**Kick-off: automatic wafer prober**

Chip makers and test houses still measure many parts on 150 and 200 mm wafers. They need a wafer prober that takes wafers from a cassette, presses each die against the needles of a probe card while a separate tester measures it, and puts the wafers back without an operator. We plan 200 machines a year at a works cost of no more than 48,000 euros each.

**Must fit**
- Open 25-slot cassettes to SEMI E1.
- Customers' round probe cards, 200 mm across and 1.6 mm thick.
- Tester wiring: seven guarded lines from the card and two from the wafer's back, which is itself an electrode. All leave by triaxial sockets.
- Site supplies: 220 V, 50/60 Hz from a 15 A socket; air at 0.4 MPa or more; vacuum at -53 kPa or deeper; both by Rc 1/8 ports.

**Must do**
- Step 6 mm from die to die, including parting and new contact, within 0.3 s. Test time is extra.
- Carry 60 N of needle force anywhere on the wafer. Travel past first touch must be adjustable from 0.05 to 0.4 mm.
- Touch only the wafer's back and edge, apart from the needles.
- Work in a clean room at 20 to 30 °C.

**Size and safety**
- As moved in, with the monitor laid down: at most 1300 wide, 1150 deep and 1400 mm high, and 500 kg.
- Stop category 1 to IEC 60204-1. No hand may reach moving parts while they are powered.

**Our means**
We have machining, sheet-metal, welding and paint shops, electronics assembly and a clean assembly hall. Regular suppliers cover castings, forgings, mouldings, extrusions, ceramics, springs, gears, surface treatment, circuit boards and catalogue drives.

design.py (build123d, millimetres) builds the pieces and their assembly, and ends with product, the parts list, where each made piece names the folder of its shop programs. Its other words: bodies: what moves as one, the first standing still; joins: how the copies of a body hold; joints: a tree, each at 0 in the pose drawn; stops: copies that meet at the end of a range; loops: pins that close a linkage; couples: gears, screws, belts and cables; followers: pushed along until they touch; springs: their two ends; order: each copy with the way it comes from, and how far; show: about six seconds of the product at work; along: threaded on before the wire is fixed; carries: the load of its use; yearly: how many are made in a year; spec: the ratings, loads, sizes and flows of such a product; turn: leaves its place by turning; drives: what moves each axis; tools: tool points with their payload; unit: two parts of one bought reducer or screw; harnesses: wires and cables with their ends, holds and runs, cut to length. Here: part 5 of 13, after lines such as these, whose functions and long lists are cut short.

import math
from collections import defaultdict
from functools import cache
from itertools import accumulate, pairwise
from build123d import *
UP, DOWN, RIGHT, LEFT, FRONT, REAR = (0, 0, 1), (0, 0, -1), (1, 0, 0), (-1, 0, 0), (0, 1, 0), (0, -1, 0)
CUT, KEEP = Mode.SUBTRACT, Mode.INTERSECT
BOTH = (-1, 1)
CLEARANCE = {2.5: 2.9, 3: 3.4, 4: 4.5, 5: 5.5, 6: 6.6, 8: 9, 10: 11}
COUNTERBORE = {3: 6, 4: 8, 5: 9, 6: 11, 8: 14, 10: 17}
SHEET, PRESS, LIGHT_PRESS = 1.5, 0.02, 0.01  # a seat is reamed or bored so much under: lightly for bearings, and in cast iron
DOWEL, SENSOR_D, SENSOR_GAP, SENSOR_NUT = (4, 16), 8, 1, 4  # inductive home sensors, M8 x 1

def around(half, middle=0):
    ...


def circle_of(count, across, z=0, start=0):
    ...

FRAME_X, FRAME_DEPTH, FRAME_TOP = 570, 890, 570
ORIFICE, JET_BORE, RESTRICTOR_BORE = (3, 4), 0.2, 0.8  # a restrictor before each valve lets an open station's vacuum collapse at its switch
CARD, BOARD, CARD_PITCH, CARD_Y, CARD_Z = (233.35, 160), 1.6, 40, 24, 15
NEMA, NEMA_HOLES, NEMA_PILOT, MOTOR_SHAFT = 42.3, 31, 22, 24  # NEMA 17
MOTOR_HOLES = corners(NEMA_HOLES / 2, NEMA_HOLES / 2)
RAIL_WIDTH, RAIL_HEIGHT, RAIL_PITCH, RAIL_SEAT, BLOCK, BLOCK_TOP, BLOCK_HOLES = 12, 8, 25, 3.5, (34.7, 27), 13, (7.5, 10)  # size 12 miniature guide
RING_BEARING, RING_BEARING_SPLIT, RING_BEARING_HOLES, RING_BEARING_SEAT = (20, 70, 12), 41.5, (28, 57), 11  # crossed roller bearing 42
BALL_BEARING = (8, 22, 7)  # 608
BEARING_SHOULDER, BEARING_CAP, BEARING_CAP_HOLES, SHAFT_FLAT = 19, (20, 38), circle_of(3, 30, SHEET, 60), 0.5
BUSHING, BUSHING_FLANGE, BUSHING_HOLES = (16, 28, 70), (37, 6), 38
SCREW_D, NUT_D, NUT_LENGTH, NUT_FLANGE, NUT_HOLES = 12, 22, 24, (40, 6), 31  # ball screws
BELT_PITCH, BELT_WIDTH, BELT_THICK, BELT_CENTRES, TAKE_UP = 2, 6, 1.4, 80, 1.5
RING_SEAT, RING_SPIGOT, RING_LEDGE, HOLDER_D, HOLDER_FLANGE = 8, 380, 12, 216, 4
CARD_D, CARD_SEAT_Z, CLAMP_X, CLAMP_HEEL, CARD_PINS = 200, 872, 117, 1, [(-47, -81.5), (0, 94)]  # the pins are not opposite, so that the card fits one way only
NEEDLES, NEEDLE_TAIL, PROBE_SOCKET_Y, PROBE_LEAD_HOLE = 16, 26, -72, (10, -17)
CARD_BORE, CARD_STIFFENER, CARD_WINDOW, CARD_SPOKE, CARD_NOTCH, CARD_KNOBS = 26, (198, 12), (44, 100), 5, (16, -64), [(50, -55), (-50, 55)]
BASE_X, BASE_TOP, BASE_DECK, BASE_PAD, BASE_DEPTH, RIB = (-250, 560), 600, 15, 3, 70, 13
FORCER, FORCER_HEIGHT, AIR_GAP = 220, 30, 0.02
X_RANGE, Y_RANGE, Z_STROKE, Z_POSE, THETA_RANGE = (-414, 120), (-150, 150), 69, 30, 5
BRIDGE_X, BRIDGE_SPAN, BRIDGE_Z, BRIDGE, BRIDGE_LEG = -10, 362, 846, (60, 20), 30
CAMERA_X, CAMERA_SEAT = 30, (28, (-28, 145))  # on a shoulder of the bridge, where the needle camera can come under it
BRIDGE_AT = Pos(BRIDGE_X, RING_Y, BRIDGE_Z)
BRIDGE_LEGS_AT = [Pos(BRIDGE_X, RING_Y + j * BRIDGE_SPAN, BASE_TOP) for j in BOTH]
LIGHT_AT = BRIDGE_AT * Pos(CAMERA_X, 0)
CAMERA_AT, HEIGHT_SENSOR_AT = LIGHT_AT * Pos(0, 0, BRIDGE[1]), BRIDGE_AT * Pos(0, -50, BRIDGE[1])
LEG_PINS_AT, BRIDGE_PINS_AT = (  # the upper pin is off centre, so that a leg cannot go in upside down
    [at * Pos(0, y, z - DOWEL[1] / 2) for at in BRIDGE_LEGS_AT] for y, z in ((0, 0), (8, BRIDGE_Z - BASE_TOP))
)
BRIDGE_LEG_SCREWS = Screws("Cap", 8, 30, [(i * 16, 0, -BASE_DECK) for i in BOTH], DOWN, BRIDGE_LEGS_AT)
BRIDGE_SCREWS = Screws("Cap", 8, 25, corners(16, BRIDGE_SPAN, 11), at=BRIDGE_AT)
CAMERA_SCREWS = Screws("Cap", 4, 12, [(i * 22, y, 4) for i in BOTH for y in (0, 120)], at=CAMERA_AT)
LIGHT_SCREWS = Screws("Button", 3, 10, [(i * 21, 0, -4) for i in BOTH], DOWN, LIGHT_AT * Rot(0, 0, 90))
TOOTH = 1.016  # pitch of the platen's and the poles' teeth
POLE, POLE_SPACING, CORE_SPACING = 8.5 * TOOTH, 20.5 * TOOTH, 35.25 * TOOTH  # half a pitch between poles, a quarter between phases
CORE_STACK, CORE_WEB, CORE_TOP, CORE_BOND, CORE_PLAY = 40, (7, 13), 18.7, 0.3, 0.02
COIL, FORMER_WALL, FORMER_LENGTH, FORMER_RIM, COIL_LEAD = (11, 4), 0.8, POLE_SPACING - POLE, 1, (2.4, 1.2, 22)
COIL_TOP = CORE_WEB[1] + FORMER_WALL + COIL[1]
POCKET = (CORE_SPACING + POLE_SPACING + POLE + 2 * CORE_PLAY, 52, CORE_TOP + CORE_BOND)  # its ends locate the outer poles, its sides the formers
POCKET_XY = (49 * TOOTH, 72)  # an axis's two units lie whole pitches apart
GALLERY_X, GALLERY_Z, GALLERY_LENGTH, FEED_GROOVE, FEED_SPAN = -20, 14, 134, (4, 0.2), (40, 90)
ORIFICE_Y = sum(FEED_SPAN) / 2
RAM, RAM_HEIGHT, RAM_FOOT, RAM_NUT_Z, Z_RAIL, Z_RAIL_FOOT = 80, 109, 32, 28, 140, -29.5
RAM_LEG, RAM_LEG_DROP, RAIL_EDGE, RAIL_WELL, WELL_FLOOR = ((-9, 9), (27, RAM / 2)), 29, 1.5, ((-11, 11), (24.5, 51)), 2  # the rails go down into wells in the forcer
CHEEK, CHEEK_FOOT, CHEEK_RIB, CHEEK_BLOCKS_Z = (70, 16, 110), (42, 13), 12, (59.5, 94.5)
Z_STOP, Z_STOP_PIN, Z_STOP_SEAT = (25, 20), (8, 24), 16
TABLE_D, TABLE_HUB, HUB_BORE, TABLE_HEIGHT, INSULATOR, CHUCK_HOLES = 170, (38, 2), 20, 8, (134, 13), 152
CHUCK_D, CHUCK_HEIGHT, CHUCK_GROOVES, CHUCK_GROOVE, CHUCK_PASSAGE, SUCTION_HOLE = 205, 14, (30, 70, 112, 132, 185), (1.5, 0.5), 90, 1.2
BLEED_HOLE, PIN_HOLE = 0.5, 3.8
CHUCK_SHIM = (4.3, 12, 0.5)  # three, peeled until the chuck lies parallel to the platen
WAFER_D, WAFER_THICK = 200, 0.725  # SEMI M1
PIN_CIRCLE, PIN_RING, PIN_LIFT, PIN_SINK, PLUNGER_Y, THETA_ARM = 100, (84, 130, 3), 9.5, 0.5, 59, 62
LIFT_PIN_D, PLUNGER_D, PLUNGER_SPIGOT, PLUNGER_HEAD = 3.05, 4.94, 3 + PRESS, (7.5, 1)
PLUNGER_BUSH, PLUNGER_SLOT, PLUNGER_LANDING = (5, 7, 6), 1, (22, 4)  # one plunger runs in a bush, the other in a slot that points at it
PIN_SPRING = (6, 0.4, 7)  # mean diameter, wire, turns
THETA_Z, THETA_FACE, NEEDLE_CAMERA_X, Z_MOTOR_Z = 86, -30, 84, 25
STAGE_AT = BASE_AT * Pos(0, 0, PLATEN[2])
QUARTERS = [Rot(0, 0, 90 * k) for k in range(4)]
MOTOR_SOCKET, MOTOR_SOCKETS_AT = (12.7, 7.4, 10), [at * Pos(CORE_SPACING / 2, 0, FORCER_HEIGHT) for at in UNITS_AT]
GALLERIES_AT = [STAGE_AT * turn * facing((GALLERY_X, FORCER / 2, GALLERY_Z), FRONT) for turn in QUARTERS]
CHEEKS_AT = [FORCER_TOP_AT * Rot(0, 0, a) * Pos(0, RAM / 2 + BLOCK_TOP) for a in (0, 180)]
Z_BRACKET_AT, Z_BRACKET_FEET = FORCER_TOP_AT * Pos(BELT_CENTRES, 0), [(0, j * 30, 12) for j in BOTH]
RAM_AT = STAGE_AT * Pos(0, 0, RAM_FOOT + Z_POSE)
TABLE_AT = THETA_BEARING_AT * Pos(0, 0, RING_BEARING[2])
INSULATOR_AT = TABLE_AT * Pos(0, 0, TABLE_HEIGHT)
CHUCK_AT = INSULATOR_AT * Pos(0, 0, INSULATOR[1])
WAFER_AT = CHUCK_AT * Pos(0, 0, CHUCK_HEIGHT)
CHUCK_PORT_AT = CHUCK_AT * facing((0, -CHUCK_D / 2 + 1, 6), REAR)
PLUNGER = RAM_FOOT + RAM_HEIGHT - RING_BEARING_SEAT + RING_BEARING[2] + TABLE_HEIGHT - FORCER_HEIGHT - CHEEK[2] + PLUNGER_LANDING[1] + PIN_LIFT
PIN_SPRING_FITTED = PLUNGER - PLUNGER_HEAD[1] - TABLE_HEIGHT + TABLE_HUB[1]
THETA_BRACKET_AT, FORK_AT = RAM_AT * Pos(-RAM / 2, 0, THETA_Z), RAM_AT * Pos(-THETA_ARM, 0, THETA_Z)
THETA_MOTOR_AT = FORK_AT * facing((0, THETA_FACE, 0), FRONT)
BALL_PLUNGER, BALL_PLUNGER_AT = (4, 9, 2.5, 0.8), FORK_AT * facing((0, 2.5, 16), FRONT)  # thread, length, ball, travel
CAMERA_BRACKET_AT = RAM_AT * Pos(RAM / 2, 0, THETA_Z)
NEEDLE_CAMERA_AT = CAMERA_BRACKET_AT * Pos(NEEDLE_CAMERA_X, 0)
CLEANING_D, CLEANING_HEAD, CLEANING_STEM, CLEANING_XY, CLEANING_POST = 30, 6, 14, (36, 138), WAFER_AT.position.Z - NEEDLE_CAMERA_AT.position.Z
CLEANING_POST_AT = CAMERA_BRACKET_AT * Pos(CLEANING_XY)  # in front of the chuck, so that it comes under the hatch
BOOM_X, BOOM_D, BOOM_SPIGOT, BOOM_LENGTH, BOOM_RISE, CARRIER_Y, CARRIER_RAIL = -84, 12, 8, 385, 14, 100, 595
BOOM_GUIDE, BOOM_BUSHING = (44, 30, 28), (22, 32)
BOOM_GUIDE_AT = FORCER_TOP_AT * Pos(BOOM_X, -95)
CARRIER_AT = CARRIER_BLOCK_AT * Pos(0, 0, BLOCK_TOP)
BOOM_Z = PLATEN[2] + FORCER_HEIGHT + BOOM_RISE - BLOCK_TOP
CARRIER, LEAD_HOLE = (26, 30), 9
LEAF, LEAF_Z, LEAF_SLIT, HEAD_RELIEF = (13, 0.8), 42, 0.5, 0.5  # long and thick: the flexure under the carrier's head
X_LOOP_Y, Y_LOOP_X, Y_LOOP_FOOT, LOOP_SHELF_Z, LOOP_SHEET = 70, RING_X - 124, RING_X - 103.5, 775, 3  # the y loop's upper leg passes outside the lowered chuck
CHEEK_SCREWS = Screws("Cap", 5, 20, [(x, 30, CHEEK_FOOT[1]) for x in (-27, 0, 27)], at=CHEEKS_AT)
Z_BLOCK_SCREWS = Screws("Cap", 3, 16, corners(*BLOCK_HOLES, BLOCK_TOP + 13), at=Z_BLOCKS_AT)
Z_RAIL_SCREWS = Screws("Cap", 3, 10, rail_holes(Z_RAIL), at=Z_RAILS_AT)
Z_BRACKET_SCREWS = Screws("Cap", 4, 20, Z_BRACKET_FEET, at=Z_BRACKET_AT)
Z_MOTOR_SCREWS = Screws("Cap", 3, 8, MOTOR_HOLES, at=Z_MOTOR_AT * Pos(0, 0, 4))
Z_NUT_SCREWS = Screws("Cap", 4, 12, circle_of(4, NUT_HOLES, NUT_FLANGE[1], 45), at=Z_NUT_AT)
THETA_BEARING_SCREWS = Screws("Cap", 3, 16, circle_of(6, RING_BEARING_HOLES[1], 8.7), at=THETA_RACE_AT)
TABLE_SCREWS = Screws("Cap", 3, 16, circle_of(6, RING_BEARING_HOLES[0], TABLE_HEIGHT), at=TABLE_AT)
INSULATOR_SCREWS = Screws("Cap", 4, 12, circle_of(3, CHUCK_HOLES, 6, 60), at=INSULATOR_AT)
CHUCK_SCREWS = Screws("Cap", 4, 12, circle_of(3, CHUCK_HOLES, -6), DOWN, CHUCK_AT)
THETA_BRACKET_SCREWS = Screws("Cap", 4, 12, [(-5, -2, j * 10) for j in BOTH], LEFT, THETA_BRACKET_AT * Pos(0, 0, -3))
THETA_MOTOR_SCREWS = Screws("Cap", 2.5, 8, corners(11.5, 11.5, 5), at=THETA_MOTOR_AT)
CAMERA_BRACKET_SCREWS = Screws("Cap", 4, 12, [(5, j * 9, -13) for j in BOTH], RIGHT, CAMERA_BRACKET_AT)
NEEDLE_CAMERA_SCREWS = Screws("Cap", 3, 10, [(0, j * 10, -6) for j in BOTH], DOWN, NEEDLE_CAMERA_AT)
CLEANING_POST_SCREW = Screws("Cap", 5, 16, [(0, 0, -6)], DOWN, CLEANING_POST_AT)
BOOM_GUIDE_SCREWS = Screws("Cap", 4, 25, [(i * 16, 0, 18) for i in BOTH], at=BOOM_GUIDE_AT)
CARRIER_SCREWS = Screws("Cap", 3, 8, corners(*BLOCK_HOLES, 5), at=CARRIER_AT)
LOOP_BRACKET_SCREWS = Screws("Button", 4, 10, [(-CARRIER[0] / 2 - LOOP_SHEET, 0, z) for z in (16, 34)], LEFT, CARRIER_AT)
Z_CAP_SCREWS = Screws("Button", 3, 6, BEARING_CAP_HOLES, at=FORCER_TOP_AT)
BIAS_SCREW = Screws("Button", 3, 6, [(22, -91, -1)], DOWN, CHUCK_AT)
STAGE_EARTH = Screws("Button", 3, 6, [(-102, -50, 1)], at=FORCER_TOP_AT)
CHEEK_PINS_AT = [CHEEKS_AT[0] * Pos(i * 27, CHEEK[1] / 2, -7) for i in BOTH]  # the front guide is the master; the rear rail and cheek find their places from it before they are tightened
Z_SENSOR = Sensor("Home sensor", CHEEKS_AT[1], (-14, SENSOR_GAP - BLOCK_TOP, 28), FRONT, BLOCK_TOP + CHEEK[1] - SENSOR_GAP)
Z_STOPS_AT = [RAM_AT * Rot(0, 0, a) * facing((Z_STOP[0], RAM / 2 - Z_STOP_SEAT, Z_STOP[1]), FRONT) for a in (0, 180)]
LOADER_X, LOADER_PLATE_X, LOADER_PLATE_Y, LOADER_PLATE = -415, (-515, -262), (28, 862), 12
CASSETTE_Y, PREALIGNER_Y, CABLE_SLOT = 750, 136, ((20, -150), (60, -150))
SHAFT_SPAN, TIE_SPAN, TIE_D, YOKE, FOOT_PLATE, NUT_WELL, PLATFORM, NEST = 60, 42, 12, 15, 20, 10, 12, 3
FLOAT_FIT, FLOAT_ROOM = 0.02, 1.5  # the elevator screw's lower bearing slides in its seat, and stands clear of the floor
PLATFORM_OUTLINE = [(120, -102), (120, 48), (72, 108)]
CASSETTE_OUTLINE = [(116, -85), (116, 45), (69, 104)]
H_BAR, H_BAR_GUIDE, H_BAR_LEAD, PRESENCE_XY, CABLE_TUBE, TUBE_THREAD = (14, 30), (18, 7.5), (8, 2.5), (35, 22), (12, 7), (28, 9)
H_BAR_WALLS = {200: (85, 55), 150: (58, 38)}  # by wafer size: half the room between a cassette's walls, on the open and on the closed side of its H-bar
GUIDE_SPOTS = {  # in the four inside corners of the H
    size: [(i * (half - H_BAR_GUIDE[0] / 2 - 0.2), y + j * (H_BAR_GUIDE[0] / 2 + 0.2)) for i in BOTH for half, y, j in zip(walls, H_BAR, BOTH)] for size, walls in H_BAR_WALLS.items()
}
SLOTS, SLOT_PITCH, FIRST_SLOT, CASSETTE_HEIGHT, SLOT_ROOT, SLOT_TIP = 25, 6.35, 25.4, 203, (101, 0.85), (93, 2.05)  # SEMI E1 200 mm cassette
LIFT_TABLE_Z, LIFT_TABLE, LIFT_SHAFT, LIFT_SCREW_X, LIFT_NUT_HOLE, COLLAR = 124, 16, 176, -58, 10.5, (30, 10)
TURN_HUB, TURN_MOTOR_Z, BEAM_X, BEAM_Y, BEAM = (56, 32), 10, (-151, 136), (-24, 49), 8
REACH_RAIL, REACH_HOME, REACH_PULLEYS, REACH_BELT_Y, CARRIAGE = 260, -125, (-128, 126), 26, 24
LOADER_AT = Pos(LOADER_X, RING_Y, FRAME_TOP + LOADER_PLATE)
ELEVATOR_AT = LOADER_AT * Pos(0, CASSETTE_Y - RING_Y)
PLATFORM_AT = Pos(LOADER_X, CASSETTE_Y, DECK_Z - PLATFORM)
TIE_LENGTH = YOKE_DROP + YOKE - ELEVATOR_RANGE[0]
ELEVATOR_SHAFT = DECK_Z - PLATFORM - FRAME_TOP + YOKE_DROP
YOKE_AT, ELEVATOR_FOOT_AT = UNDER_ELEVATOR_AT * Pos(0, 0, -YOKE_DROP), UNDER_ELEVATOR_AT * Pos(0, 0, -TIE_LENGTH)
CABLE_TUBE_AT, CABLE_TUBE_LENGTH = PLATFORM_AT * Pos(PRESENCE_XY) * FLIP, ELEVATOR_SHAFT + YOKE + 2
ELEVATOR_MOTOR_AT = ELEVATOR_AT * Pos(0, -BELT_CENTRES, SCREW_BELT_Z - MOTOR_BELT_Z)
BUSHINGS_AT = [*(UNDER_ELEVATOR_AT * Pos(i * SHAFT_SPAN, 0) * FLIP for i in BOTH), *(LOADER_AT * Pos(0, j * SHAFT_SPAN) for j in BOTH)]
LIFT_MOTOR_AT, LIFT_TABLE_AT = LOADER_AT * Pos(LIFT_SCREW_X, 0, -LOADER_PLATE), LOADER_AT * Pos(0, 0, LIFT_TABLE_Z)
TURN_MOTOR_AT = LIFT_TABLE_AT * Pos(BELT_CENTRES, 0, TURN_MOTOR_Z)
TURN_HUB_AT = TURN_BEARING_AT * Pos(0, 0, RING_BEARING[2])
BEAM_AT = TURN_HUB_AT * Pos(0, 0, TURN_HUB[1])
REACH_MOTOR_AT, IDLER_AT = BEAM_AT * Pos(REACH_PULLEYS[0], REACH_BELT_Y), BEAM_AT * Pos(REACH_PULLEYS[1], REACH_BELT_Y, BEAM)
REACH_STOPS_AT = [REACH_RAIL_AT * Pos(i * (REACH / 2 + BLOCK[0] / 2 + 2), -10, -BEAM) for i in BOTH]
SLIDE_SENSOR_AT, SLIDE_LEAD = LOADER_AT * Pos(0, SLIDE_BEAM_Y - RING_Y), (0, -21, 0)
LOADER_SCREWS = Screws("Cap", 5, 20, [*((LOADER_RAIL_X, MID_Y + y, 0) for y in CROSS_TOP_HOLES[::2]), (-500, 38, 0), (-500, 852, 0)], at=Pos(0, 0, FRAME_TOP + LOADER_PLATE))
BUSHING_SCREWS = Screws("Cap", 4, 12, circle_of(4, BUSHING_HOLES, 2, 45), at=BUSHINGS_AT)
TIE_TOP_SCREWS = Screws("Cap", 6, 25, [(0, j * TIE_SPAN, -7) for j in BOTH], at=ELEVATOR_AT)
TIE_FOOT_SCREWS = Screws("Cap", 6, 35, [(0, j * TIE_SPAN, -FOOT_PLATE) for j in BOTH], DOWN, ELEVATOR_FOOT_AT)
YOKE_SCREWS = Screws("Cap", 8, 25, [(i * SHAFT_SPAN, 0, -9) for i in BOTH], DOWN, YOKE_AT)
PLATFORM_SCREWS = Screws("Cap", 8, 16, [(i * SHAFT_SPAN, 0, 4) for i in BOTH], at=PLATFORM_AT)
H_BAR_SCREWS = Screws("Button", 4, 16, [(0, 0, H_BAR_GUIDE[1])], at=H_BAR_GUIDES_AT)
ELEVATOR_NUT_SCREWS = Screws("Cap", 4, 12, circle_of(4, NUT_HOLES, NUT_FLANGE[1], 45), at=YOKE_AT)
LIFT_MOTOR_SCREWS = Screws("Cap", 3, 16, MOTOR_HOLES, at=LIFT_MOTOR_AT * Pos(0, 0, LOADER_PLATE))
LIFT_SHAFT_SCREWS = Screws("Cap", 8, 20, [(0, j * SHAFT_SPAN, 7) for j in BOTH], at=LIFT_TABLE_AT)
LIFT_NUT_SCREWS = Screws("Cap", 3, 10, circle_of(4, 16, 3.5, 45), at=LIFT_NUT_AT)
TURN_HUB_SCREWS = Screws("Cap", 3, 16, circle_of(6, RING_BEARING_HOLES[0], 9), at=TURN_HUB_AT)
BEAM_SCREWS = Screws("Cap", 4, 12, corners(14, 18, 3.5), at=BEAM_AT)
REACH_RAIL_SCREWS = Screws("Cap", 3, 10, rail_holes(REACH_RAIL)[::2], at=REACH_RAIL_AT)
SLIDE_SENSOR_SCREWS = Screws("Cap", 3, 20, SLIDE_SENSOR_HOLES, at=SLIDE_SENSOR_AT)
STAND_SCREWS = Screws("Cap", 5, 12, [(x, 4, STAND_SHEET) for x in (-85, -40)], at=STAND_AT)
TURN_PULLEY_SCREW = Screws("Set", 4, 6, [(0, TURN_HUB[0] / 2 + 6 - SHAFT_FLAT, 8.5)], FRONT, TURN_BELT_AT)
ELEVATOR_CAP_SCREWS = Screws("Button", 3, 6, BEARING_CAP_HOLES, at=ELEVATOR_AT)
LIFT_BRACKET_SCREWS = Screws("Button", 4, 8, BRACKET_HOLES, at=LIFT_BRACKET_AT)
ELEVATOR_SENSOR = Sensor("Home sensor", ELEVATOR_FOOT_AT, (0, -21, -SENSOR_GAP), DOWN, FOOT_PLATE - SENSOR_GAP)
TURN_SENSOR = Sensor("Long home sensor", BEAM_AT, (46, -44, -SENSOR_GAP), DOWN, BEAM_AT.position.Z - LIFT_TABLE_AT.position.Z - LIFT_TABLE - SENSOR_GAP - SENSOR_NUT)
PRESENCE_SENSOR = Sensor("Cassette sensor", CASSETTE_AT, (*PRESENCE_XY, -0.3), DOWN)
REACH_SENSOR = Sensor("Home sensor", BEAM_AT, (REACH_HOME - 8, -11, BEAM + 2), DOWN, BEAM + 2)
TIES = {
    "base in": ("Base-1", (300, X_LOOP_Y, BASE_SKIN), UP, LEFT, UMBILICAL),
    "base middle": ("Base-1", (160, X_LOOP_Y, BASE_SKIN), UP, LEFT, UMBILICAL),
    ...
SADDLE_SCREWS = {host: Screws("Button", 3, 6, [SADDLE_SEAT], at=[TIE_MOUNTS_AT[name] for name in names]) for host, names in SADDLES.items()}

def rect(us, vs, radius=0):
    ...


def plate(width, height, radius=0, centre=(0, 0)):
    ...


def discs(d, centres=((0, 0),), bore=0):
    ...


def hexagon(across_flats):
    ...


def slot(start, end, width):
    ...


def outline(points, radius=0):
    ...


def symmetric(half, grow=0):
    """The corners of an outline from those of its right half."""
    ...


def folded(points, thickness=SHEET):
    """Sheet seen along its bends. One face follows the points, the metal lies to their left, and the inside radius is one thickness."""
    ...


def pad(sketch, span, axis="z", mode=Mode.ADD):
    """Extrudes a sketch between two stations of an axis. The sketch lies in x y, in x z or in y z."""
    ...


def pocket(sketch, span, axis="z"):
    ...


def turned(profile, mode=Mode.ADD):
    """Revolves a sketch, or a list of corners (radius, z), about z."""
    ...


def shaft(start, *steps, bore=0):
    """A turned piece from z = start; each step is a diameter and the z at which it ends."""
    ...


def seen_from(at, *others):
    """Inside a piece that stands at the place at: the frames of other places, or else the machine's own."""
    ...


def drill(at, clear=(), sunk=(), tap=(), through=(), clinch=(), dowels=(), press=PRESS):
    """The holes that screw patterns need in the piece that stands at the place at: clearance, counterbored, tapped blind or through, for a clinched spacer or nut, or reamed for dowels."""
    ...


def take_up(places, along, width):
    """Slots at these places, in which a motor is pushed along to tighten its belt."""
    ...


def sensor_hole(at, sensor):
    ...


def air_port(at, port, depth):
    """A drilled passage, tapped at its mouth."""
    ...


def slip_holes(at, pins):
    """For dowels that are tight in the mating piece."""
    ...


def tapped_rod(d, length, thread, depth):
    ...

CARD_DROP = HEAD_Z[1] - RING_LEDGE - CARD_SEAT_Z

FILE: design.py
@cache
def make_card_clamp():
    """It rocks on its heel, so that the thumb screw presses the toe onto the card's stiffener."""
    with BuildPart() as clamp:
        pad(rect((-54, 9), around(24), 12), (0, 3))
        pad(rect((-28, -20), around(12), 3), (BOARD + CARD_STIFFENER[1] - CARD_DROP - HOLDER_FLANGE - CLAMP_HEEL, 0))
        pad(rect((5.5, 8.5), around(10), 1), (-CLAMP_HEEL, 0))
        pocket(discs(CLEARANCE[5]), (0, 3))
        pocket(slot((-41, -8), (-41, 8), 14), (0, 3))
    return clamp.part


@cache
def make_thumb_screw():
    with BuildPart() as screw:
        shaft(-16, (5, 0), (20, 4))
        with PolarLocations(10.3, 20):
            pocket(discs(1.6), (0, 4))
    return screw.part


def make_probe_card():
    with BuildPart() as card:
        pad(discs(CARD_D, bore=CARD_BORE), (0, BOARD))
        pocket(discs(3.1, CARD_PINS), (0, BOARD))
    return card.part


def make_card_stiffener():
    """Bonded to the card. Its hub backs the needle ring, and four spokes between the pads lead the needles' force out to the clamps."""
    through = (0, CARD_STIFFENER[1])
    with BuildSketch() as windows:
        add(discs(CARD_WINDOW[1], bore=CARD_WINDOW[0]))
        for turn in (0, 90):
            Rectangle(CARD_D, CARD_SPOKE, rotation=turn + 180 / NEEDLES, mode=CUT)
        fillet([v for v in windows.vertices() if abs(v.Y) > 0.1], 3.5)
    with BuildPart() as stiffener:
        pad(discs(CARD_STIFFENER[0], bore=CARD_BORE), through)
        pocket(windows.sketch, through)
        pocket(rect(around(CARD_NOTCH[0]), (-CARD_D, CARD_NOTCH[1]), 6), through)  # for the socket
        pocket(discs(4, CARD_PINS), through)
        pocket(discs(5, CARD_KNOBS), through)
    return stiffener.part


def make_needle_ring():
    overdrive = 0.5
    tip = WAFER_AT.position.Z + WAFER_THICK + Z_STROKE - Z_POSE - overdrive - CARD_SEAT_Z
    with BuildPart() as ring:
        pad(discs(CARD_WINDOW[0], bore=CARD_BORE), (-3, 0))
        with PolarLocations(0, NEEDLES):
            pad(outline([(14, -2), (3, tip + 1.4), (3, tip), (3.3, tip + 1), (14, -2.5)]), around(0.15), "y")
            pad(outline([(21, -2), (21, -2.5), (NEEDLE_TAIL + 1, -0.3), (NEEDLE_TAIL + 1, 0), (NEEDLE_TAIL, 0)]), around(0.15), "y")
    return ring.part


@cache
def make_bridge_leg():
    with BuildPart() as leg:
        pad(plate(BRIDGE[0], BRIDGE_LEG), (0, BRIDGE_Z - BASE_TOP))
        drill(BRIDGE_LEGS_AT[0], tap=[BRIDGE_LEG_SCREWS, BRIDGE_SCREWS], dowels=[BRIDGE_PINS_AT])
        slip_holes(BRIDGE_LEGS_AT[0], LEG_PINS_AT)
    return leg.part


def make_bridge():
    with BuildPart() as bridge:
        pad(plate(BRIDGE[0], 2 * BRIDGE_SPAN + BRIDGE_LEG), (0, BRIDGE[1]))
        pad(rect((0, CAMERA_X + CAMERA_SEAT[0]), CAMERA_SEAT[1], 3), (0, BRIDGE[1]))
        fillet(bridge.edges().filter_by(Axis.Z).filter_by_position(Axis.X, *around(0.1, BRIDGE[0] / 2)).sort_by(Axis.Y)[1:-1], 10)
        pocket(discs(21, [(CAMERA_X, 0)]), (0, BRIDGE[1]))
        with seen_from(BRIDGE_AT, HEIGHT_SENSOR_AT):
            pocket(discs(8), (-BRIDGE[1], 0))
        drill(BRIDGE_AT, sunk=[BRIDGE_SCREWS], tap=[CAMERA_SCREWS, LIGHT_SCREWS])
        slip_holes(BRIDGE_AT, BRIDGE_PINS_AT)
    return bridge.part


def make_alignment_camera():
    with BuildPart() as camera:
        pad(rect(around(28), (-18, 145), 3), (0, 4))
        pad(plate(29, 29, 2), (4, 29))
        pad(discs(22, [(0, 16)]), (0, 100), "y")
        pad(rect(around(14.5), (100, 142), 2), (4, 31))
        shaft(-BRIDGE[1] - 4, (20, 0))
        drill(CAMERA_AT, clear=[CAMERA_SCREWS])
    return camera.part


def make_ring_light():
    with BuildPart() as light:
        shaft(-7, (52, 0), bore=22)
        drill(LIGHT_AT, sunk=[LIGHT_SCREWS])
    return light.part


def make_height_sensor():
    with BuildPart() as sensor:
        shaft(-BRIDGE[1] - 9, (8, 0), (7, 8))
        pad(hexagon(11), (0, 4))
    return sensor.part


# Stage


def make_forcer():
    """Four galleries meet in a ring. Each feeds an orifice, whose shallow groove spreads the air under the land between two motor units.
    The cores are bonded in while they and the land lie on one magnetic plate; after potting, land, poles and resin are lapped as one face."""
    with BuildPart() as forcer:
        pad(plate(FORCER, FORCER, 6), (AIR_GAP, FORCER_HEIGHT))
        with Locations(*QUARTERS):
            pocket(plate(*POCKET[:2], 4, POCKET_XY), (0, POCKET[2]))
            pocket(discs(ORIFICE[0] - PRESS, [(GALLERY_X, ORIFICE_Y)]), (0, GALLERY_Z))
            pocket(slot(*((GALLERY_X, y) for y in FEED_SPAN), FEED_GROOVE[0]), (0, FEED_GROOVE[1]))
            pocket(discs(LEAD_HOLE, [(POCKET_XY[0] + CORE_SPACING / 2, POCKET_XY[1])]), (0, FORCER_HEIGHT))
        with Locations(*QUARTERS[::2]):
            pocket(rect(*RAIL_WELL, 4.5), (WELL_FLOOR, FORCER_HEIGHT))
        for port in GALLERIES_AT:
            air_port(STAGE_AT, port, GALLERY_LENGTH)
        pocket(discs(BALL_BEARING[1] - LIGHT_PRESS), (FORCER_HEIGHT - 2 * BALL_BEARING[2], FORCER_HEIGHT))
        pocket(discs(BEARING_SHOULDER), (0, FORCER_HEIGHT))
        drill(STAGE_AT, tap=[CHEEK_SCREWS, Z_BRACKET_SCREWS, BOOM_GUIDE_SCREWS, Z_CAP_SCREWS, STAGE_EARTH, SADDLE_SCREWS["Forcer-1"]], dowels=[CHEEK_PINS_AT])
    return forcer.part


@cache
def make_motor_core(stock=0):
    """stock: what the teeth have over their lapped height."""
    with BuildPart() as core:
        for i in BOTH:
            pad(rect(around(POLE / 2, i * POLE_SPACING / 2), (AIR_GAP - stock, CORE_TOP)), around(CORE_STACK / 2), "y")
        pad(rect(around(POLE_SPACING / 2), CORE_WEB), around(CORE_STACK / 2), "y")
        with BuildSketch(Plane.XZ):
            with GridLocations(POLE_SPACING, 0, 2, 1), GridLocations(TOOTH, 0, 8, 1):
                Rectangle(TOOTH / 2, TOOTH)
        extrude(amount=CORE_STACK, both=True, mode=CUT)
    return core.part


def round_web(build):
    """The section of a core's web with a layer so thick all round it."""
    return rect(around(CORE_STACK / 2 + build), (CORE_WEB[0] - build, CORE_WEB[1] + build), build)


@cache
def make_coil_former():
    """Aramid paper, wrapped and bonded round the web: it keeps the wire off the laminations' edges and off the poles."""
    half, build = COIL[0] / 2, FORMER_WALL + COIL[1]
    cheek = rect(around(CORE_STACK / 2 + build + FORMER_RIM), (CORE_WEB[0] - build, COIL_TOP), 2)
    with BuildPart() as former:
        pad(round_web(FORMER_WALL), around(half), "x")
        for i in BOTH:
            pad(cheek, (i * half, i * FORMER_LENGTH / 2), "x")
        pocket(round_web(0), around(FORMER_LENGTH / 2), "x")
    return former.part


@cache
def make_motor_coil():
    length, build = COIL
    with BuildPart() as coil:
        pad(round_web(FORMER_WALL + build), around(length / 2), "x")
        pocket(round_web(FORMER_WALL), around(length / 2), "x")
    return coil.part


@cache
def make_coil_lead():
    """Takes both ends of the inner coil round the poles to the socket's middle tails."""
    width, thick, aside = COIL_LEAD
    with BuildPart() as lead:
        for grow, mode in ((width / 2, Mode.ADD), (-width / 2, CUT)):
            pad(plate(CORE_SPACING + 2 * grow, 2 * (aside + grow), 4 + grow), (COIL_TOP, COIL_TOP + thick), mode=mode)
        pocket(rect(around(CORE_SPACING), (-2 * aside, -width)), (COIL_TOP, COIL_TOP + thick))
    return lead.part


@cache
def make_motor_magnet():
    with BuildPart() as magnet:
        pad(plate(CORE_SPACING - POLE_SPACING - POLE, CORE_STACK), (CORE_TOP - 12, CORE_TOP))
    return magnet.part


@cache
def make_motor_potting():
    """It fills the slots between the poles' teeth too, so that the air film has no pockets."""
    with BuildPart() as potting:
        pad(plate(POCKET[0] - 2 * CORE_PLAY, POCKET[1], 4), (AIR_GAP, POCKET[2]))
        for part in (make_motor_core(), make_coil_former(), make_motor_coil()):
            with GridLocations(CORE_SPACING, 0, 2, 1):
                add(part, mode=CUT)
        add([make_motor_magnet(), make_coil_lead()], mode=CUT)
        pocket(discs(LEAD_HOLE, [(CORE_SPACING / 2, 0)]), (COIL_TOP, POCKET[2]))
    return potting.part


@cache
def make_motor_socket():
    """The outer coil is soldered to its first pair of tails and the inner coil's lead to the second; the umbilical plugs into it."""
    with BuildPart() as socket:
        pad(plate(*MOTOR_SOCKET[:2]), (0, MOTOR_SOCKET[2]))
        for x, foot in ((3, COIL_TOP), (0, COIL_TOP + COIL_LEAD[1]), (-3, FORCER_HEIGHT - 3)):
            with Locations((x, 0)), GridLocations(0, 3, 1, 2):
                pad(plate(0.8, 0.8), (foot - FORCER_HEIGHT, 0))
                pocket(plate(2.4, 2.4), (3, MOTOR_SOCKET[2]))
    return socket.part


@cache
def make_bearing_cap():
    with BuildPart() as cap:
        pad(discs(BEARING_CAP[1], bore=BEARING_CAP[0]), (0, SHEET))
        pocket(discs(CLEARANCE[3], BEARING_CAP_HOLES), (0, SHEET))
    return cap.part


@cache
def make_orifice(bore):
    with BuildPart() as orifice:
        shaft(0, ORIFICE, bore=bore)
        pocket(discs(1.6), (1, ORIFICE[1]))
    return orifice.part

@cache
def make_z_cheek():
    """The side of its rib is the datum edge of both guide blocks, and the slot in the rib stops the ram."""
    width, thick, height = CHEEK
    stop = RAM_FOOT - FORCER_HEIGHT + Z_STOP[1]
    with BuildPart() as cheek:
        pad(outline([(0, 0), (CHEEK_FOOT[0], 0), CHEEK_FOOT, (thick, CHEEK_FOOT[1]), (thick, height), (0, height)]), around(width / 2), "x")
        pad(rect((BLOCK[1] / 2, width / 2), (-CHEEK_RIB, 0)), (0, height))
        pocket(slot((Z_STOP[0], stop + 0.5), (Z_STOP[0], stop + Z_STROKE - 0.5), Z_STOP_PIN[0] + 1), (-CHEEK_RIB, 8 - CHEEK_RIB), "y")
        pocket(rect(around(PLUNGER_LANDING[0] / 2), (0, thick)), (height - PLUNGER_LANDING[1], height))
        drill(CHEEKS_AT[0], clear=[CHEEK_SCREWS], sunk=[Z_BLOCK_SCREWS])
        slip_holes(CHEEKS_AT[0], CHEEK_PINS_AT)
        sensor_hole(CHEEKS_AT[1], Z_SENSOR)
    return cheek.part


def bearing_seat(top):
    """Takes the outer ring of a crossed roller bearing, and clears the inner one."""
    pocket(discs(RING_BEARING[1] + 0.04), (top - RING_BEARING_SEAT, top))
    pocket(discs(RING_BEARING_SPLIT + 2.5), (top - RING_BEARING_SEAT - 1, top))


def make_z_ram():
    with BuildPart() as ram:
        pad(plate(RAM, RAM), (0, RAM_HEIGHT))
        with Locations(*QUARTERS[::2]):
            pad(rect(*RAM_LEG), (-RAM_LEG_DROP, 0))
        pad(rect((RAIL_WIDTH / 2, RAM_LEG[0][1]), (RAM / 2, RAM / 2 + RAIL_EDGE)), (-RAM_LEG_DROP, RAM_HEIGHT))  # datum edge of the master rail
        pocket(discs(NUT_D + 0.1), (0, RAM_HEIGHT))
        pocket(discs(NUT_FLANGE[0] + 2), (0, RAM_NUT_Z))
        pocket(rect((0, RAM), around(17)), (0, 15))  # for the belt
        bearing_seat(RAM_HEIGHT)
        with seen_from(RAM_AT, *Z_STOPS_AT):
            pocket(discs(Z_STOP_PIN[0] - PRESS), (0, Z_STOP_SEAT))
        drill(RAM_AT, tap=[Z_RAIL_SCREWS, Z_NUT_SCREWS, THETA_BEARING_SCREWS, THETA_BRACKET_SCREWS, CAMERA_BRACKET_SCREWS])
    return ram.part


def make_z_motor_bracket():
    with BuildPart() as bracket:
        pad(plate(44, 72), (0, Z_MOTOR_Z))
        pocket(plate(44, 48), (0, Z_MOTOR_Z - 4))
        pocket(discs(NEMA_PILOT + 0.5), (0, Z_MOTOR_Z))  # NEMA 17
        pocket(take_up(Z_BRACKET_FEET, RIGHT, CLEARANCE[4]), (0, Z_MOTOR_Z))
        pocket(take_up(Z_BRACKET_FEET, RIGHT, COUNTERBORE[4]), (Z_BRACKET_FEET[0][2], Z_MOTOR_Z))
        drill(Z_BRACKET_AT, clear=[Z_MOTOR_SCREWS])
    return bracket.part


def make_theta_table():
    with BuildPart() as table:
        shaft(0, TABLE_HUB, (TABLE_D, TABLE_HEIGHT), bore=HUB_BORE)
        pocket(discs(5 - PRESS, [(-THETA_ARM, 0)]), (0, TABLE_HEIGHT))
        pocket(discs(PLUNGER_BUSH[1] - PRESS, [(0, PLUNGER_Y)]), (0, TABLE_HEIGHT))
        pocket(slot(*((0, y) for y in around(PLUNGER_SLOT, -PLUNGER_Y)), PLUNGER_BUSH[0]), (0, TABLE_HEIGHT))
        pocket(discs(10, circle_of(3, CHUCK_HOLES)), (0, TABLE_HEIGHT))
        drill(TABLE_AT, clear=[TABLE_SCREWS], tap=[INSULATOR_SCREWS])
    return table.part


def make_chuck_insulator():
    with BuildPart() as insulator:
        shaft(CHUCK_SHIM[2], (TABLE_D, INSULATOR[1]), bore=INSULATOR[0])
        drill(INSULATOR_AT, sunk=[INSULATOR_SCREWS, CHUCK_SCREWS])
    return insulator.part


def make_chuck():
    """Wafer chuck 200: ring grooves, joined by a radial vacuum passage. A 150 mm wafer covers four of them, at its 57.5 flat too; the outer one stays open, and is therefore throttled."""
    with BuildPart() as chuck:
        shaft(0, (CHUCK_D, CHUCK_HEIGHT))
        for d in CHUCK_GROOVES:
            pocket(discs(d + CHUCK_GROOVE[0], bore=d - CHUCK_GROOVE[0]), (CHUCK_HEIGHT - CHUCK_GROOVE[1], CHUCK_HEIGHT))
        pocket(discs(SUCTION_HOLE, [(0, -d / 2) for d in CHUCK_GROOVES[:-1]]), (6, CHUCK_HEIGHT))
        pocket(discs(BLEED_HOLE, [(0, -CHUCK_GROOVES[-1] / 2)]), (6, CHUCK_HEIGHT))
        pocket(discs(PIN_HOLE, circle_of(3, PIN_CIRCLE)), (0, CHUCK_HEIGHT))
        air_port(CHUCK_AT, CHUCK_PORT_AT, CHUCK_PASSAGE)
        with seen_from(CHUCK_AT, CHUCK_PORT_AT):
            pocket(discs(10), (0, 2))
        drill(CHUCK_AT, tap=[CHUCK_SCREWS, BIAS_SCREW])
    return chuck.part


def make_pin_ring():
    bore, outside, thickness = PIN_RING
    with BuildPart() as ring:
        pad(discs(outside, bore=bore), (0, thickness))
        pocket(discs(3, [*circle_of(3, PIN_CIRCLE), (0, PLUNGER_Y), (0, -PLUNGER_Y)]), (0, thickness))
    return ring.part


@cache
def make_lift_pin():
    """It insulates, as it passes through the biased chuck."""
    with BuildPart() as pin:
        shaft(0, (LIFT_PIN_D, INSULATOR[1] + CHUCK_HEIGHT - PIN_SINK))
        chamfer(pin.edges().filter_by(GeomType.CIRCLE), 0.3)
    return pin.part


@cache
def make_plunger():
    with BuildPart() as plunger:
        shaft(-PLUNGER, (PLUNGER_HEAD[0], PLUNGER_HEAD[1] - PLUNGER), (PLUNGER_D, 0), (PLUNGER_SPIGOT, PIN_RING[2]))
        chamfer(plunger.edges().sort_by(Axis.Z)[0], 0.5)
    return plunger.part


@cache
def make_pin_spring():
    """Between a plunger's head and the table: it draws the lift pins down."""
    d, wire, turns = PIN_SPRING
    rise = PIN_SPRING_FITTED - wire
    with BuildPart() as spring:
        with BuildLine():
            path = Helix(rise / turns, rise, d / 2, (0, 0, wire / 2))
        with BuildSketch(Plane(path @ 0, z_dir=path % 0)):
            Circle(wire / 2)
        sweep(is_frenet=True)
    return spring.part


def make_theta_bracket():
    with BuildPart() as bracket:
        pad(outline([(0, 6), (-5, 6), (-5, THETA_FACE + 5), (-40, THETA_FACE + 5), (-40, THETA_FACE), (0, THETA_FACE)]), (-19, 17))
        with seen_from(THETA_BRACKET_AT, THETA_MOTOR_AT):
            pocket(discs(22.2), (0, 5))  # NEMA 11
        drill(THETA_BRACKET_AT, clear=[THETA_BRACKET_SCREWS, THETA_MOTOR_SCREWS])
    return bracket.part


def make_theta_fork():
    """A ball plunger keeps the table's pin against one cheek, so that the chuck turns without backlash."""
    with BuildPart() as fork:
        pad(rect(around(7), (-7, 9)), (-6, 20))
        pocket(plate(14, 5.04), (9, 20))
        pocket(discs(3), (-7, 1), "y")
        with seen_from(FORK_AT, BALL_PLUNGER_AT):
            pocket(discs(BALL_PLUNGER[0]), (0, BALL_PLUNGER[1]))
    return fork.part


def make_ball_plunger():
    d, length, ball, travel = BALL_PLUNGER
    with BuildPart() as plunger:
        shaft(travel, (d, travel + length))
        with Locations((0, 0, ball / 2)):
            Sphere(ball / 2)
        pocket(plate(d, 0.6), (length, travel + length))
    return plunger.part


def make_theta_motor():
    with BuildPart() as case:
        pad(plate(28, 28, 3), (-42, 0))
        shaft(0, (22, 2), (14, 14))
        pocket(discs(5.05), (-30, 14))
        drill(THETA_MOTOR_AT, tap=[THETA_MOTOR_SCREWS])
    return case.part


def make_theta_rod():
    with BuildPart() as rod:
        shaft(-24.5, (5, -THETA_FACE - 7), (3, -THETA_FACE - 1))
    return rod.part


def make_camera_bracket():
    with BuildPart() as bracket:
        end = NEEDLE_CAMERA_X + 15
        pad(outline([(0, -20), (5, -20), (5, -6), (end, -6), (end, 0), (0, 0)]), around(15), "y")
        pad(slot((NEEDLE_CAMERA_X, 0), CLEANING_XY, 24), (-6, 0))
        fillet(bracket.edges().filter_by(Axis.Z).sort_by_distance((NEEDLE_CAMERA_X - 5, 15, -3))[:2], 9)
        drill(CAMERA_BRACKET_AT, clear=[CAMERA_BRACKET_SCREWS, NEEDLE_CAMERA_SCREWS, CLEANING_POST_SCREW])
    return bracket.part


def make_cleaning_post():
    """Carries an abrasive pad level with the wafer, on which the needles are cleaned."""
    with BuildPart() as post:
        shaft(0, (CLEANING_STEM, CLEANING_POST - CLEANING_HEAD), (CLEANING_D, CLEANING_POST))
        drill(CLEANING_POST_AT, tap=[CLEANING_POST_SCREW])
    return post.part


def make_cleaning_pad():
    with BuildPart() as sheet:
        pad(discs(CLEANING_D - 1), (0, WAFER_THICK))
    return sheet.part


def make_needle_camera():
    with BuildPart() as camera:
        pad(plate(29, 29, 2), (0, 30))
        shaft(30, (24, 38), (20, 56))
        pocket(discs(14), (54, 56))
        drill(NEEDLE_CAMERA_AT, tap=[NEEDLE_CAMERA_SCREWS])
    return camera.part


def leaf_slits():
    """Each as its span in y and in z."""
    return [(sorted((j * LEAF[0] / 2, -j * CARRIER[1])), around(LEAF_SLIT / 2, LEAF_Z + j * (LEAF[1] + LEAF_SLIT) / 2)) for j in BOTH]


def make_umbilical_carrier():
    """Follows the forcer along x, and holds the umbilical's loop clear of the platen.
    Two slits leave a level leaf under its head: the boom nods on it to the forcer's height, and is stiff only sideways."""
    top = BOOM_Z + 9
    with BuildPart() as carrier:
        pad(plate(*CARRIER), (0, top))
        pocket(rect((-CARRIER[0], HEAD_RELIEF - CARRIER[0] / 2), (LEAF_Z - 8, top + 8), 6.5), around(CARRIER[1] / 2), "y")  # frees the head from the loop bracket
        for ys, zs in leaf_slits():
            pocket(rect(ys, zs, 0.2), around(CARRIER[0] / 2), "x")
        pocket(discs(BOOM_SPIGOT - PRESS, [(0, BOOM_Z)]), around(15), "y")
        drill(CARRIER_AT, sunk=[CARRIER_SCREWS], tap=[LOOP_BRACKET_SCREWS])
    return carrier.part


def make_loop_bracket():
    web, foot = CARRIER_AT.position.X - CARRIER[0] / 2, CARRIER_AT.position.Z + 8
    root, (rear, front) = web - 2 * LOOP_SHEET - 1, around(CARRIER[1] / 2, CARRIER_Y)
    left, tip, edge = TIES["carrier in"][1][0] - 15, TIES["carrier out"][1][1] + 10, Y_LOOP_X + 7
    shelf = [(root, X_LOOP_Y - 10), (root, front + 3), (edge, front + 3), (edge, tip), (Y_LOOP_X - 10, tip), (Y_LOOP_X - 22, front), (left, X_LOOP_Y + 10), (left, X_LOOP_Y - 10)]
    flange = edge + 2 * LOOP_SHEET
    with BuildPart() as bracket:
        with seen_from(CARRIER_AT):
            pad(folded([(web, foot), (web, LOOP_SHELF_Z), (root, LOOP_SHELF_Z)], LOOP_SHEET), (rear, front), "y")
            pad(outline(shelf), (LOOP_SHELF_Z - LOOP_SHEET, LOOP_SHELF_Z))
            pad(folded([(flange, LOOP_SHELF_Z - 18), (flange, LOOP_SHELF_Z), (Y_LOOP_X, LOOP_SHELF_Z)], LOOP_SHEET), (front + 9, tip), "y")
        drill(CARRIER_AT, clear=[LOOP_BRACKET_SCREWS], tap=[SADDLE_SCREWS["Loop bracket-1"]])
    return bracket.part


def make_umbilical_boom():
    with BuildPart() as boom:
        shaft(0, (BOOM_SPIGOT, CARRIER[1]), (BOOM_D, BOOM_LENGTH))
        rims = boom.edges().filter_by(GeomType.CIRCLE).sort_by(Axis.Z)
        chamfer([rims[0], rims[-1]], 0.5)
    return boom.part


def make_boom_guide():
    """Holds the self-aligning ball bushing in which the boom rolls. Neither it nor the carrier's block has a rubbing seal, so that the forcer drags under 0.5 N."""
    with BuildPart() as guide:
        pad(plate(*BOOM_GUIDE[:2]), (0, BOOM_GUIDE[2]))
        pocket(discs(BOOM_BUSHING[0] - LIGHT_PRESS, [(0, BOOM_RISE)]), around(BOOM_GUIDE[1] / 2), "y")
        drill(BOOM_GUIDE_AT, sunk=[BOOM_GUIDE_SCREWS])
    return guide.part


# Loader


def motor_seat(at, motor, along):
    """For a NEMA 17 motor that slides along its belt."""
    with seen_from(at, motor):
        pocket(plate(*(NEMA + 2 + 2 * TAKE_UP * k for k in along[:2]), 5), (-20, 0))
        pocket(take_up([(0, 0)], along, NEMA_PILOT + 0.5), (0, 20))
        pocket(take_up(MOTOR_HOLES, along, CLEARANCE[3]), (0, 20))


def make_loader_plate():
    through = (-LOADER_PLATE, 0)
    with BuildPart() as bed:
        with seen_from(LOADER_AT):
            pad(rect(LOADER_PLATE_X, LOADER_PLATE_Y, 6), (FRAME_TOP, FRAME_TOP + LOADER_PLATE))
        with seen_from(LOADER_AT, *BUSHINGS_AT):
            pocket(discs(BUSHING[0] + 1), through)
        with seen_from(LOADER_AT, ELEVATOR_AT):
            pocket(discs(BALL_BEARING[1] - LIGHT_PRESS), (-BALL_BEARING[2], 0))
            pocket(discs(BEARING_SHOULDER), through)
            pocket(discs(CABLE_TUBE[0] + 4, [PRESENCE_XY]), through)
        motor_seat(LOADER_AT, ELEVATOR_MOTOR_AT, FRONT)
        pocket(discs(NEMA_PILOT + 0.5, [(LIFT_SCREW_X, 0)]), through)  # NEMA 17
        pocket(slot(*CABLE_SLOT, 40), through)
        pocket(discs(RING_BEARING[0]), through)
        drill(LOADER_AT, clear=[LOADER_SCREWS, LIFT_MOTOR_SCREWS], sunk=[TIE_TOP_SCREWS])
        drill(LOADER_AT, tap=[ELEVATOR_CAP_SCREWS, SADDLE_SCREWS["Loader plate-1"]], through=[BUSHING_SCREWS, STAND_SCREWS, LIFT_BRACKET_SCREWS, SLIDE_SENSOR_SCREWS])
        with seen_from(LOADER_AT, SLIDE_SENSOR_AT):
            pocket(discs(CLEARANCE[8], [SLIDE_LEAD]), through)
    return bed.part


@cache
def make_tie_rod():
    return tapped_rod(TIE_D, TIE_LENGTH, 6, 23)


@cache
def make_elevator_shaft():
    return tapped_rod(BUSHING[0], ELEVATOR_SHAFT, 8, 20)


@cache
def make_lift_shaft():
    return tapped_rod(BUSHING[0], LIFT_SHAFT, 8, 20)


def make_elevator_foot():
    with BuildPart() as foot:
        pad(plate(40, 2 * TIE_SPAN + 20), (-FOOT_PLATE, 0))
        pocket(discs(NUT_D + 2), (-NUT_WELL, 0))
        pocket(discs(BALL_BEARING[1] + FLOAT_FIT), (-NUT_WELL - BALL_BEARING[2] - FLOAT_ROOM, 0))
        pocket(discs(BEARING_SHOULDER), (-FOOT_PLATE, 0))
        drill(ELEVATOR_FOOT_AT, clear=[TIE_FOOT_SCREWS])
        sensor_hole(ELEVATOR_FOOT_AT, ELEVATOR_SENSOR)
    return foot.part


def make_elevator_yoke():
    with BuildPart() as yoke:
        pad(plate(2 * SHAFT_SPAN + 30, 64), (-YOKE, 0))
        pocket(discs(CABLE_TUBE[0] + 0.2, [PRESENCE_XY]), (-YOKE, 0))
        pocket(discs(NUT_D + 0.1), (-YOKE, 0))
        drill(YOKE_AT, sunk=[YOKE_SCREWS], tap=[ELEVATOR_NUT_SCREWS])
    return yoke.part


def make_cassette_platform():
    with BuildPart() as platform:
        pad(outline(symmetric(PLATFORM_OUTLINE), 8), (0, PLATFORM))
        pocket(outline(symmetric(CASSETTE_OUTLINE, 0.4), 6), (PLATFORM - NEST, PLATFORM))
        drill(PLATFORM_AT, sunk=[PLATFORM_SCREWS], through=[H_BAR_SCREWS])
        pocket(discs(H_BAR_SCREWS.d, GUIDE_SPOTS[150]), (0, PLATFORM))  # the guides are moved here for 150 mm cassettes
        sensor_hole(PLATFORM_AT, PRESENCE_SENSOR)
    return platform.part


@cache
def make_cassette_guide():
    """Four of them lead a SEMI E1 cassette to its place from 5 aside in any direction, before it reaches the rim of the nest.
    With their screws they stay 4.5 under the lowest wafer of a 150 mm cassette, and the blade passes between."""
    (d, height), (tip, shank) = H_BAR_GUIDE, H_BAR_LEAD
    with BuildPart() as guide:
        turned([(CLEARANCE[4] / 2, 0), (d / 2, 0), (d / 2, shank), (tip / 2, height), (CLEARANCE[4] / 2, height)])
    return guide.part


def make_cable_tube():
    """Locks the cassette sensor as a nut would, and leads its cable down past the elevator's drive."""
    with BuildPart() as tube:
        shaft(0, (CABLE_TUBE[0], CABLE_TUBE_LENGTH), bore=CABLE_TUBE[1])
        pocket(discs(SENSOR_D), (0, TUBE_THREAD[0]))
        pocket(discs(SENSOR_D), (CABLE_TUBE_LENGTH - TUBE_THREAD[1], CABLE_TUBE_LENGTH))
    return tube.part


def make_tube_gland():
    with BuildPart() as gland:
        shaft(-5, (SENSOR_D, 0), (10, 14))
        fillet(gland.edges().sort_by(Axis.Z)[-1], 2)
        pad(hexagon(11), (0, 3))
        pocket(discs(2.5), (-5, 14))
    return gland.part


def make_cassette():
    """SEMI E1 carrier for 200 mm wafers, standing on its H-bar end, open toward the arm."""
    mouth, whole = CASSETTE_OUTLINE[0][1], (0, CASSETTE_HEIGHT)
    comb = [(0, 12), (SLOT_TIP[0], 12)]
    for k in range(SLOTS):
        z = FIRST_SLOT + k * SLOT_PITCH
        comb += [(SLOT_TIP[0], z - SLOT_TIP[1]), (SLOT_ROOT[0], z - SLOT_ROOT[1]), (SLOT_ROOT[0], z + SLOT_ROOT[1]), (SLOT_TIP[0], z + SLOT_TIP[1])]
    comb += [(SLOT_TIP[0], CASSETTE_HEIGHT - 5), (0, CASSETTE_HEIGHT - 5)]
    with BuildPart() as cassette:
        pad(outline(symmetric(CASSETTE_OUTLINE), 6), whole)
        pocket(outline(symmetric(comb[1:-1])), (mouth, 0), "y")
        revolve(Plane.XZ * outline(comb), Axis.Z, 180, mode=CUT)
        pocket(rect(around(H_BAR_WALLS[WAFER_D][1]), (H_BAR[1], 110)), (0, CASSETTE_HEIGHT - 5))
        pocket(rect(around(H_BAR_WALLS[WAFER_D][0]), (mouth, H_BAR[0])), (0, 12))
    return cassette.part


@cache
def make_wafer():
    with BuildPart() as wafer:
        pad(discs(WAFER_D), (0, WAFER_THICK))
        pocket(outline([(0, WAFER_D / 2 - 1), (2, WAFER_D / 2 + 1), (-2, WAFER_D / 2 + 1)]), (0, WAFER_THICK))
    return wafer.part


def make_lift_table():
    half = [(-74, 20), (-20, 74), (20, 74), (106, 26)]
    with BuildPart() as table:
        pad(outline([(x, -y) for x, y in half] + half[::-1], 6), (0, LIFT_TABLE))
        bearing_seat(LIFT_TABLE)
        pocket(discs(RING_BEARING[0]), (0, LIFT_TABLE))
        pocket(discs(LIFT_NUT_HOLE, [(LIFT_SCREW_X, 0)]), (0, LIFT_TABLE))
        motor_seat(LIFT_TABLE_AT, TURN_MOTOR_AT, RIGHT)
        drill(LIFT_TABLE_AT, sunk=[LIFT_SHAFT_SCREWS], tap=[LIFT_NUT_SCREWS])
        pocket(discs(3, circle_of(6, RING_BEARING_HOLES[1])), (0, LIFT_TABLE))
        sensor_hole(LIFT_TABLE_AT, TURN_SENSOR)
    return table.part


def make_turn_hub():
    with BuildPart() as hub:
        shaft(0, TABLE_HUB, TURN_HUB, bore=HUB_BORE)
        pocket(plate(TURN_HUB[0], 12), (TURN_HUB[1] - 16, TURN_HUB[1]))  # for cables
        with seen_from(TURN_HUB_AT, *TURN_PULLEY_SCREW.places):
            pocket(discs(5), (-TURN_PULLEY_SCREW.length, 0))
        drill(TURN_HUB_AT, sunk=[TURN_HUB_SCREWS], tap=[BEAM_SCREWS])
    return hub.part


def make_arm_beam():
    with BuildPart() as beam:
        pad(rect(BEAM_X, BEAM_Y, 6), (0, BEAM))
        motor_seat(BEAM_AT, REACH_MOTOR_AT, RIGHT)
        with seen_from(BEAM_AT, REACH_MOTOR_AT):
            pocket(take_up(MOTOR_HOLES, RIGHT, COUNTERBORE[3]), (4, BEAM))
        pocket(discs(5, [(REACH_PULLEYS[1], REACH_BELT_Y)]), (0, BEAM))
        with seen_from(BEAM_AT, *REACH_STOPS_AT):
            pocket(discs(4 - PRESS), (0, BEAM))
        drill(BEAM_AT, sunk=[BEAM_SCREWS], tap=[SADDLE_SCREWS["Arm beam-1"]])
        sensor_hole(BEAM_AT, REACH_SENSOR)
        with seen_from(BEAM_AT, *REACH_RAIL_SCREWS.places):
            pocket(discs(3), (-RAIL_SEAT - BEAM, 0))
    return beam.part
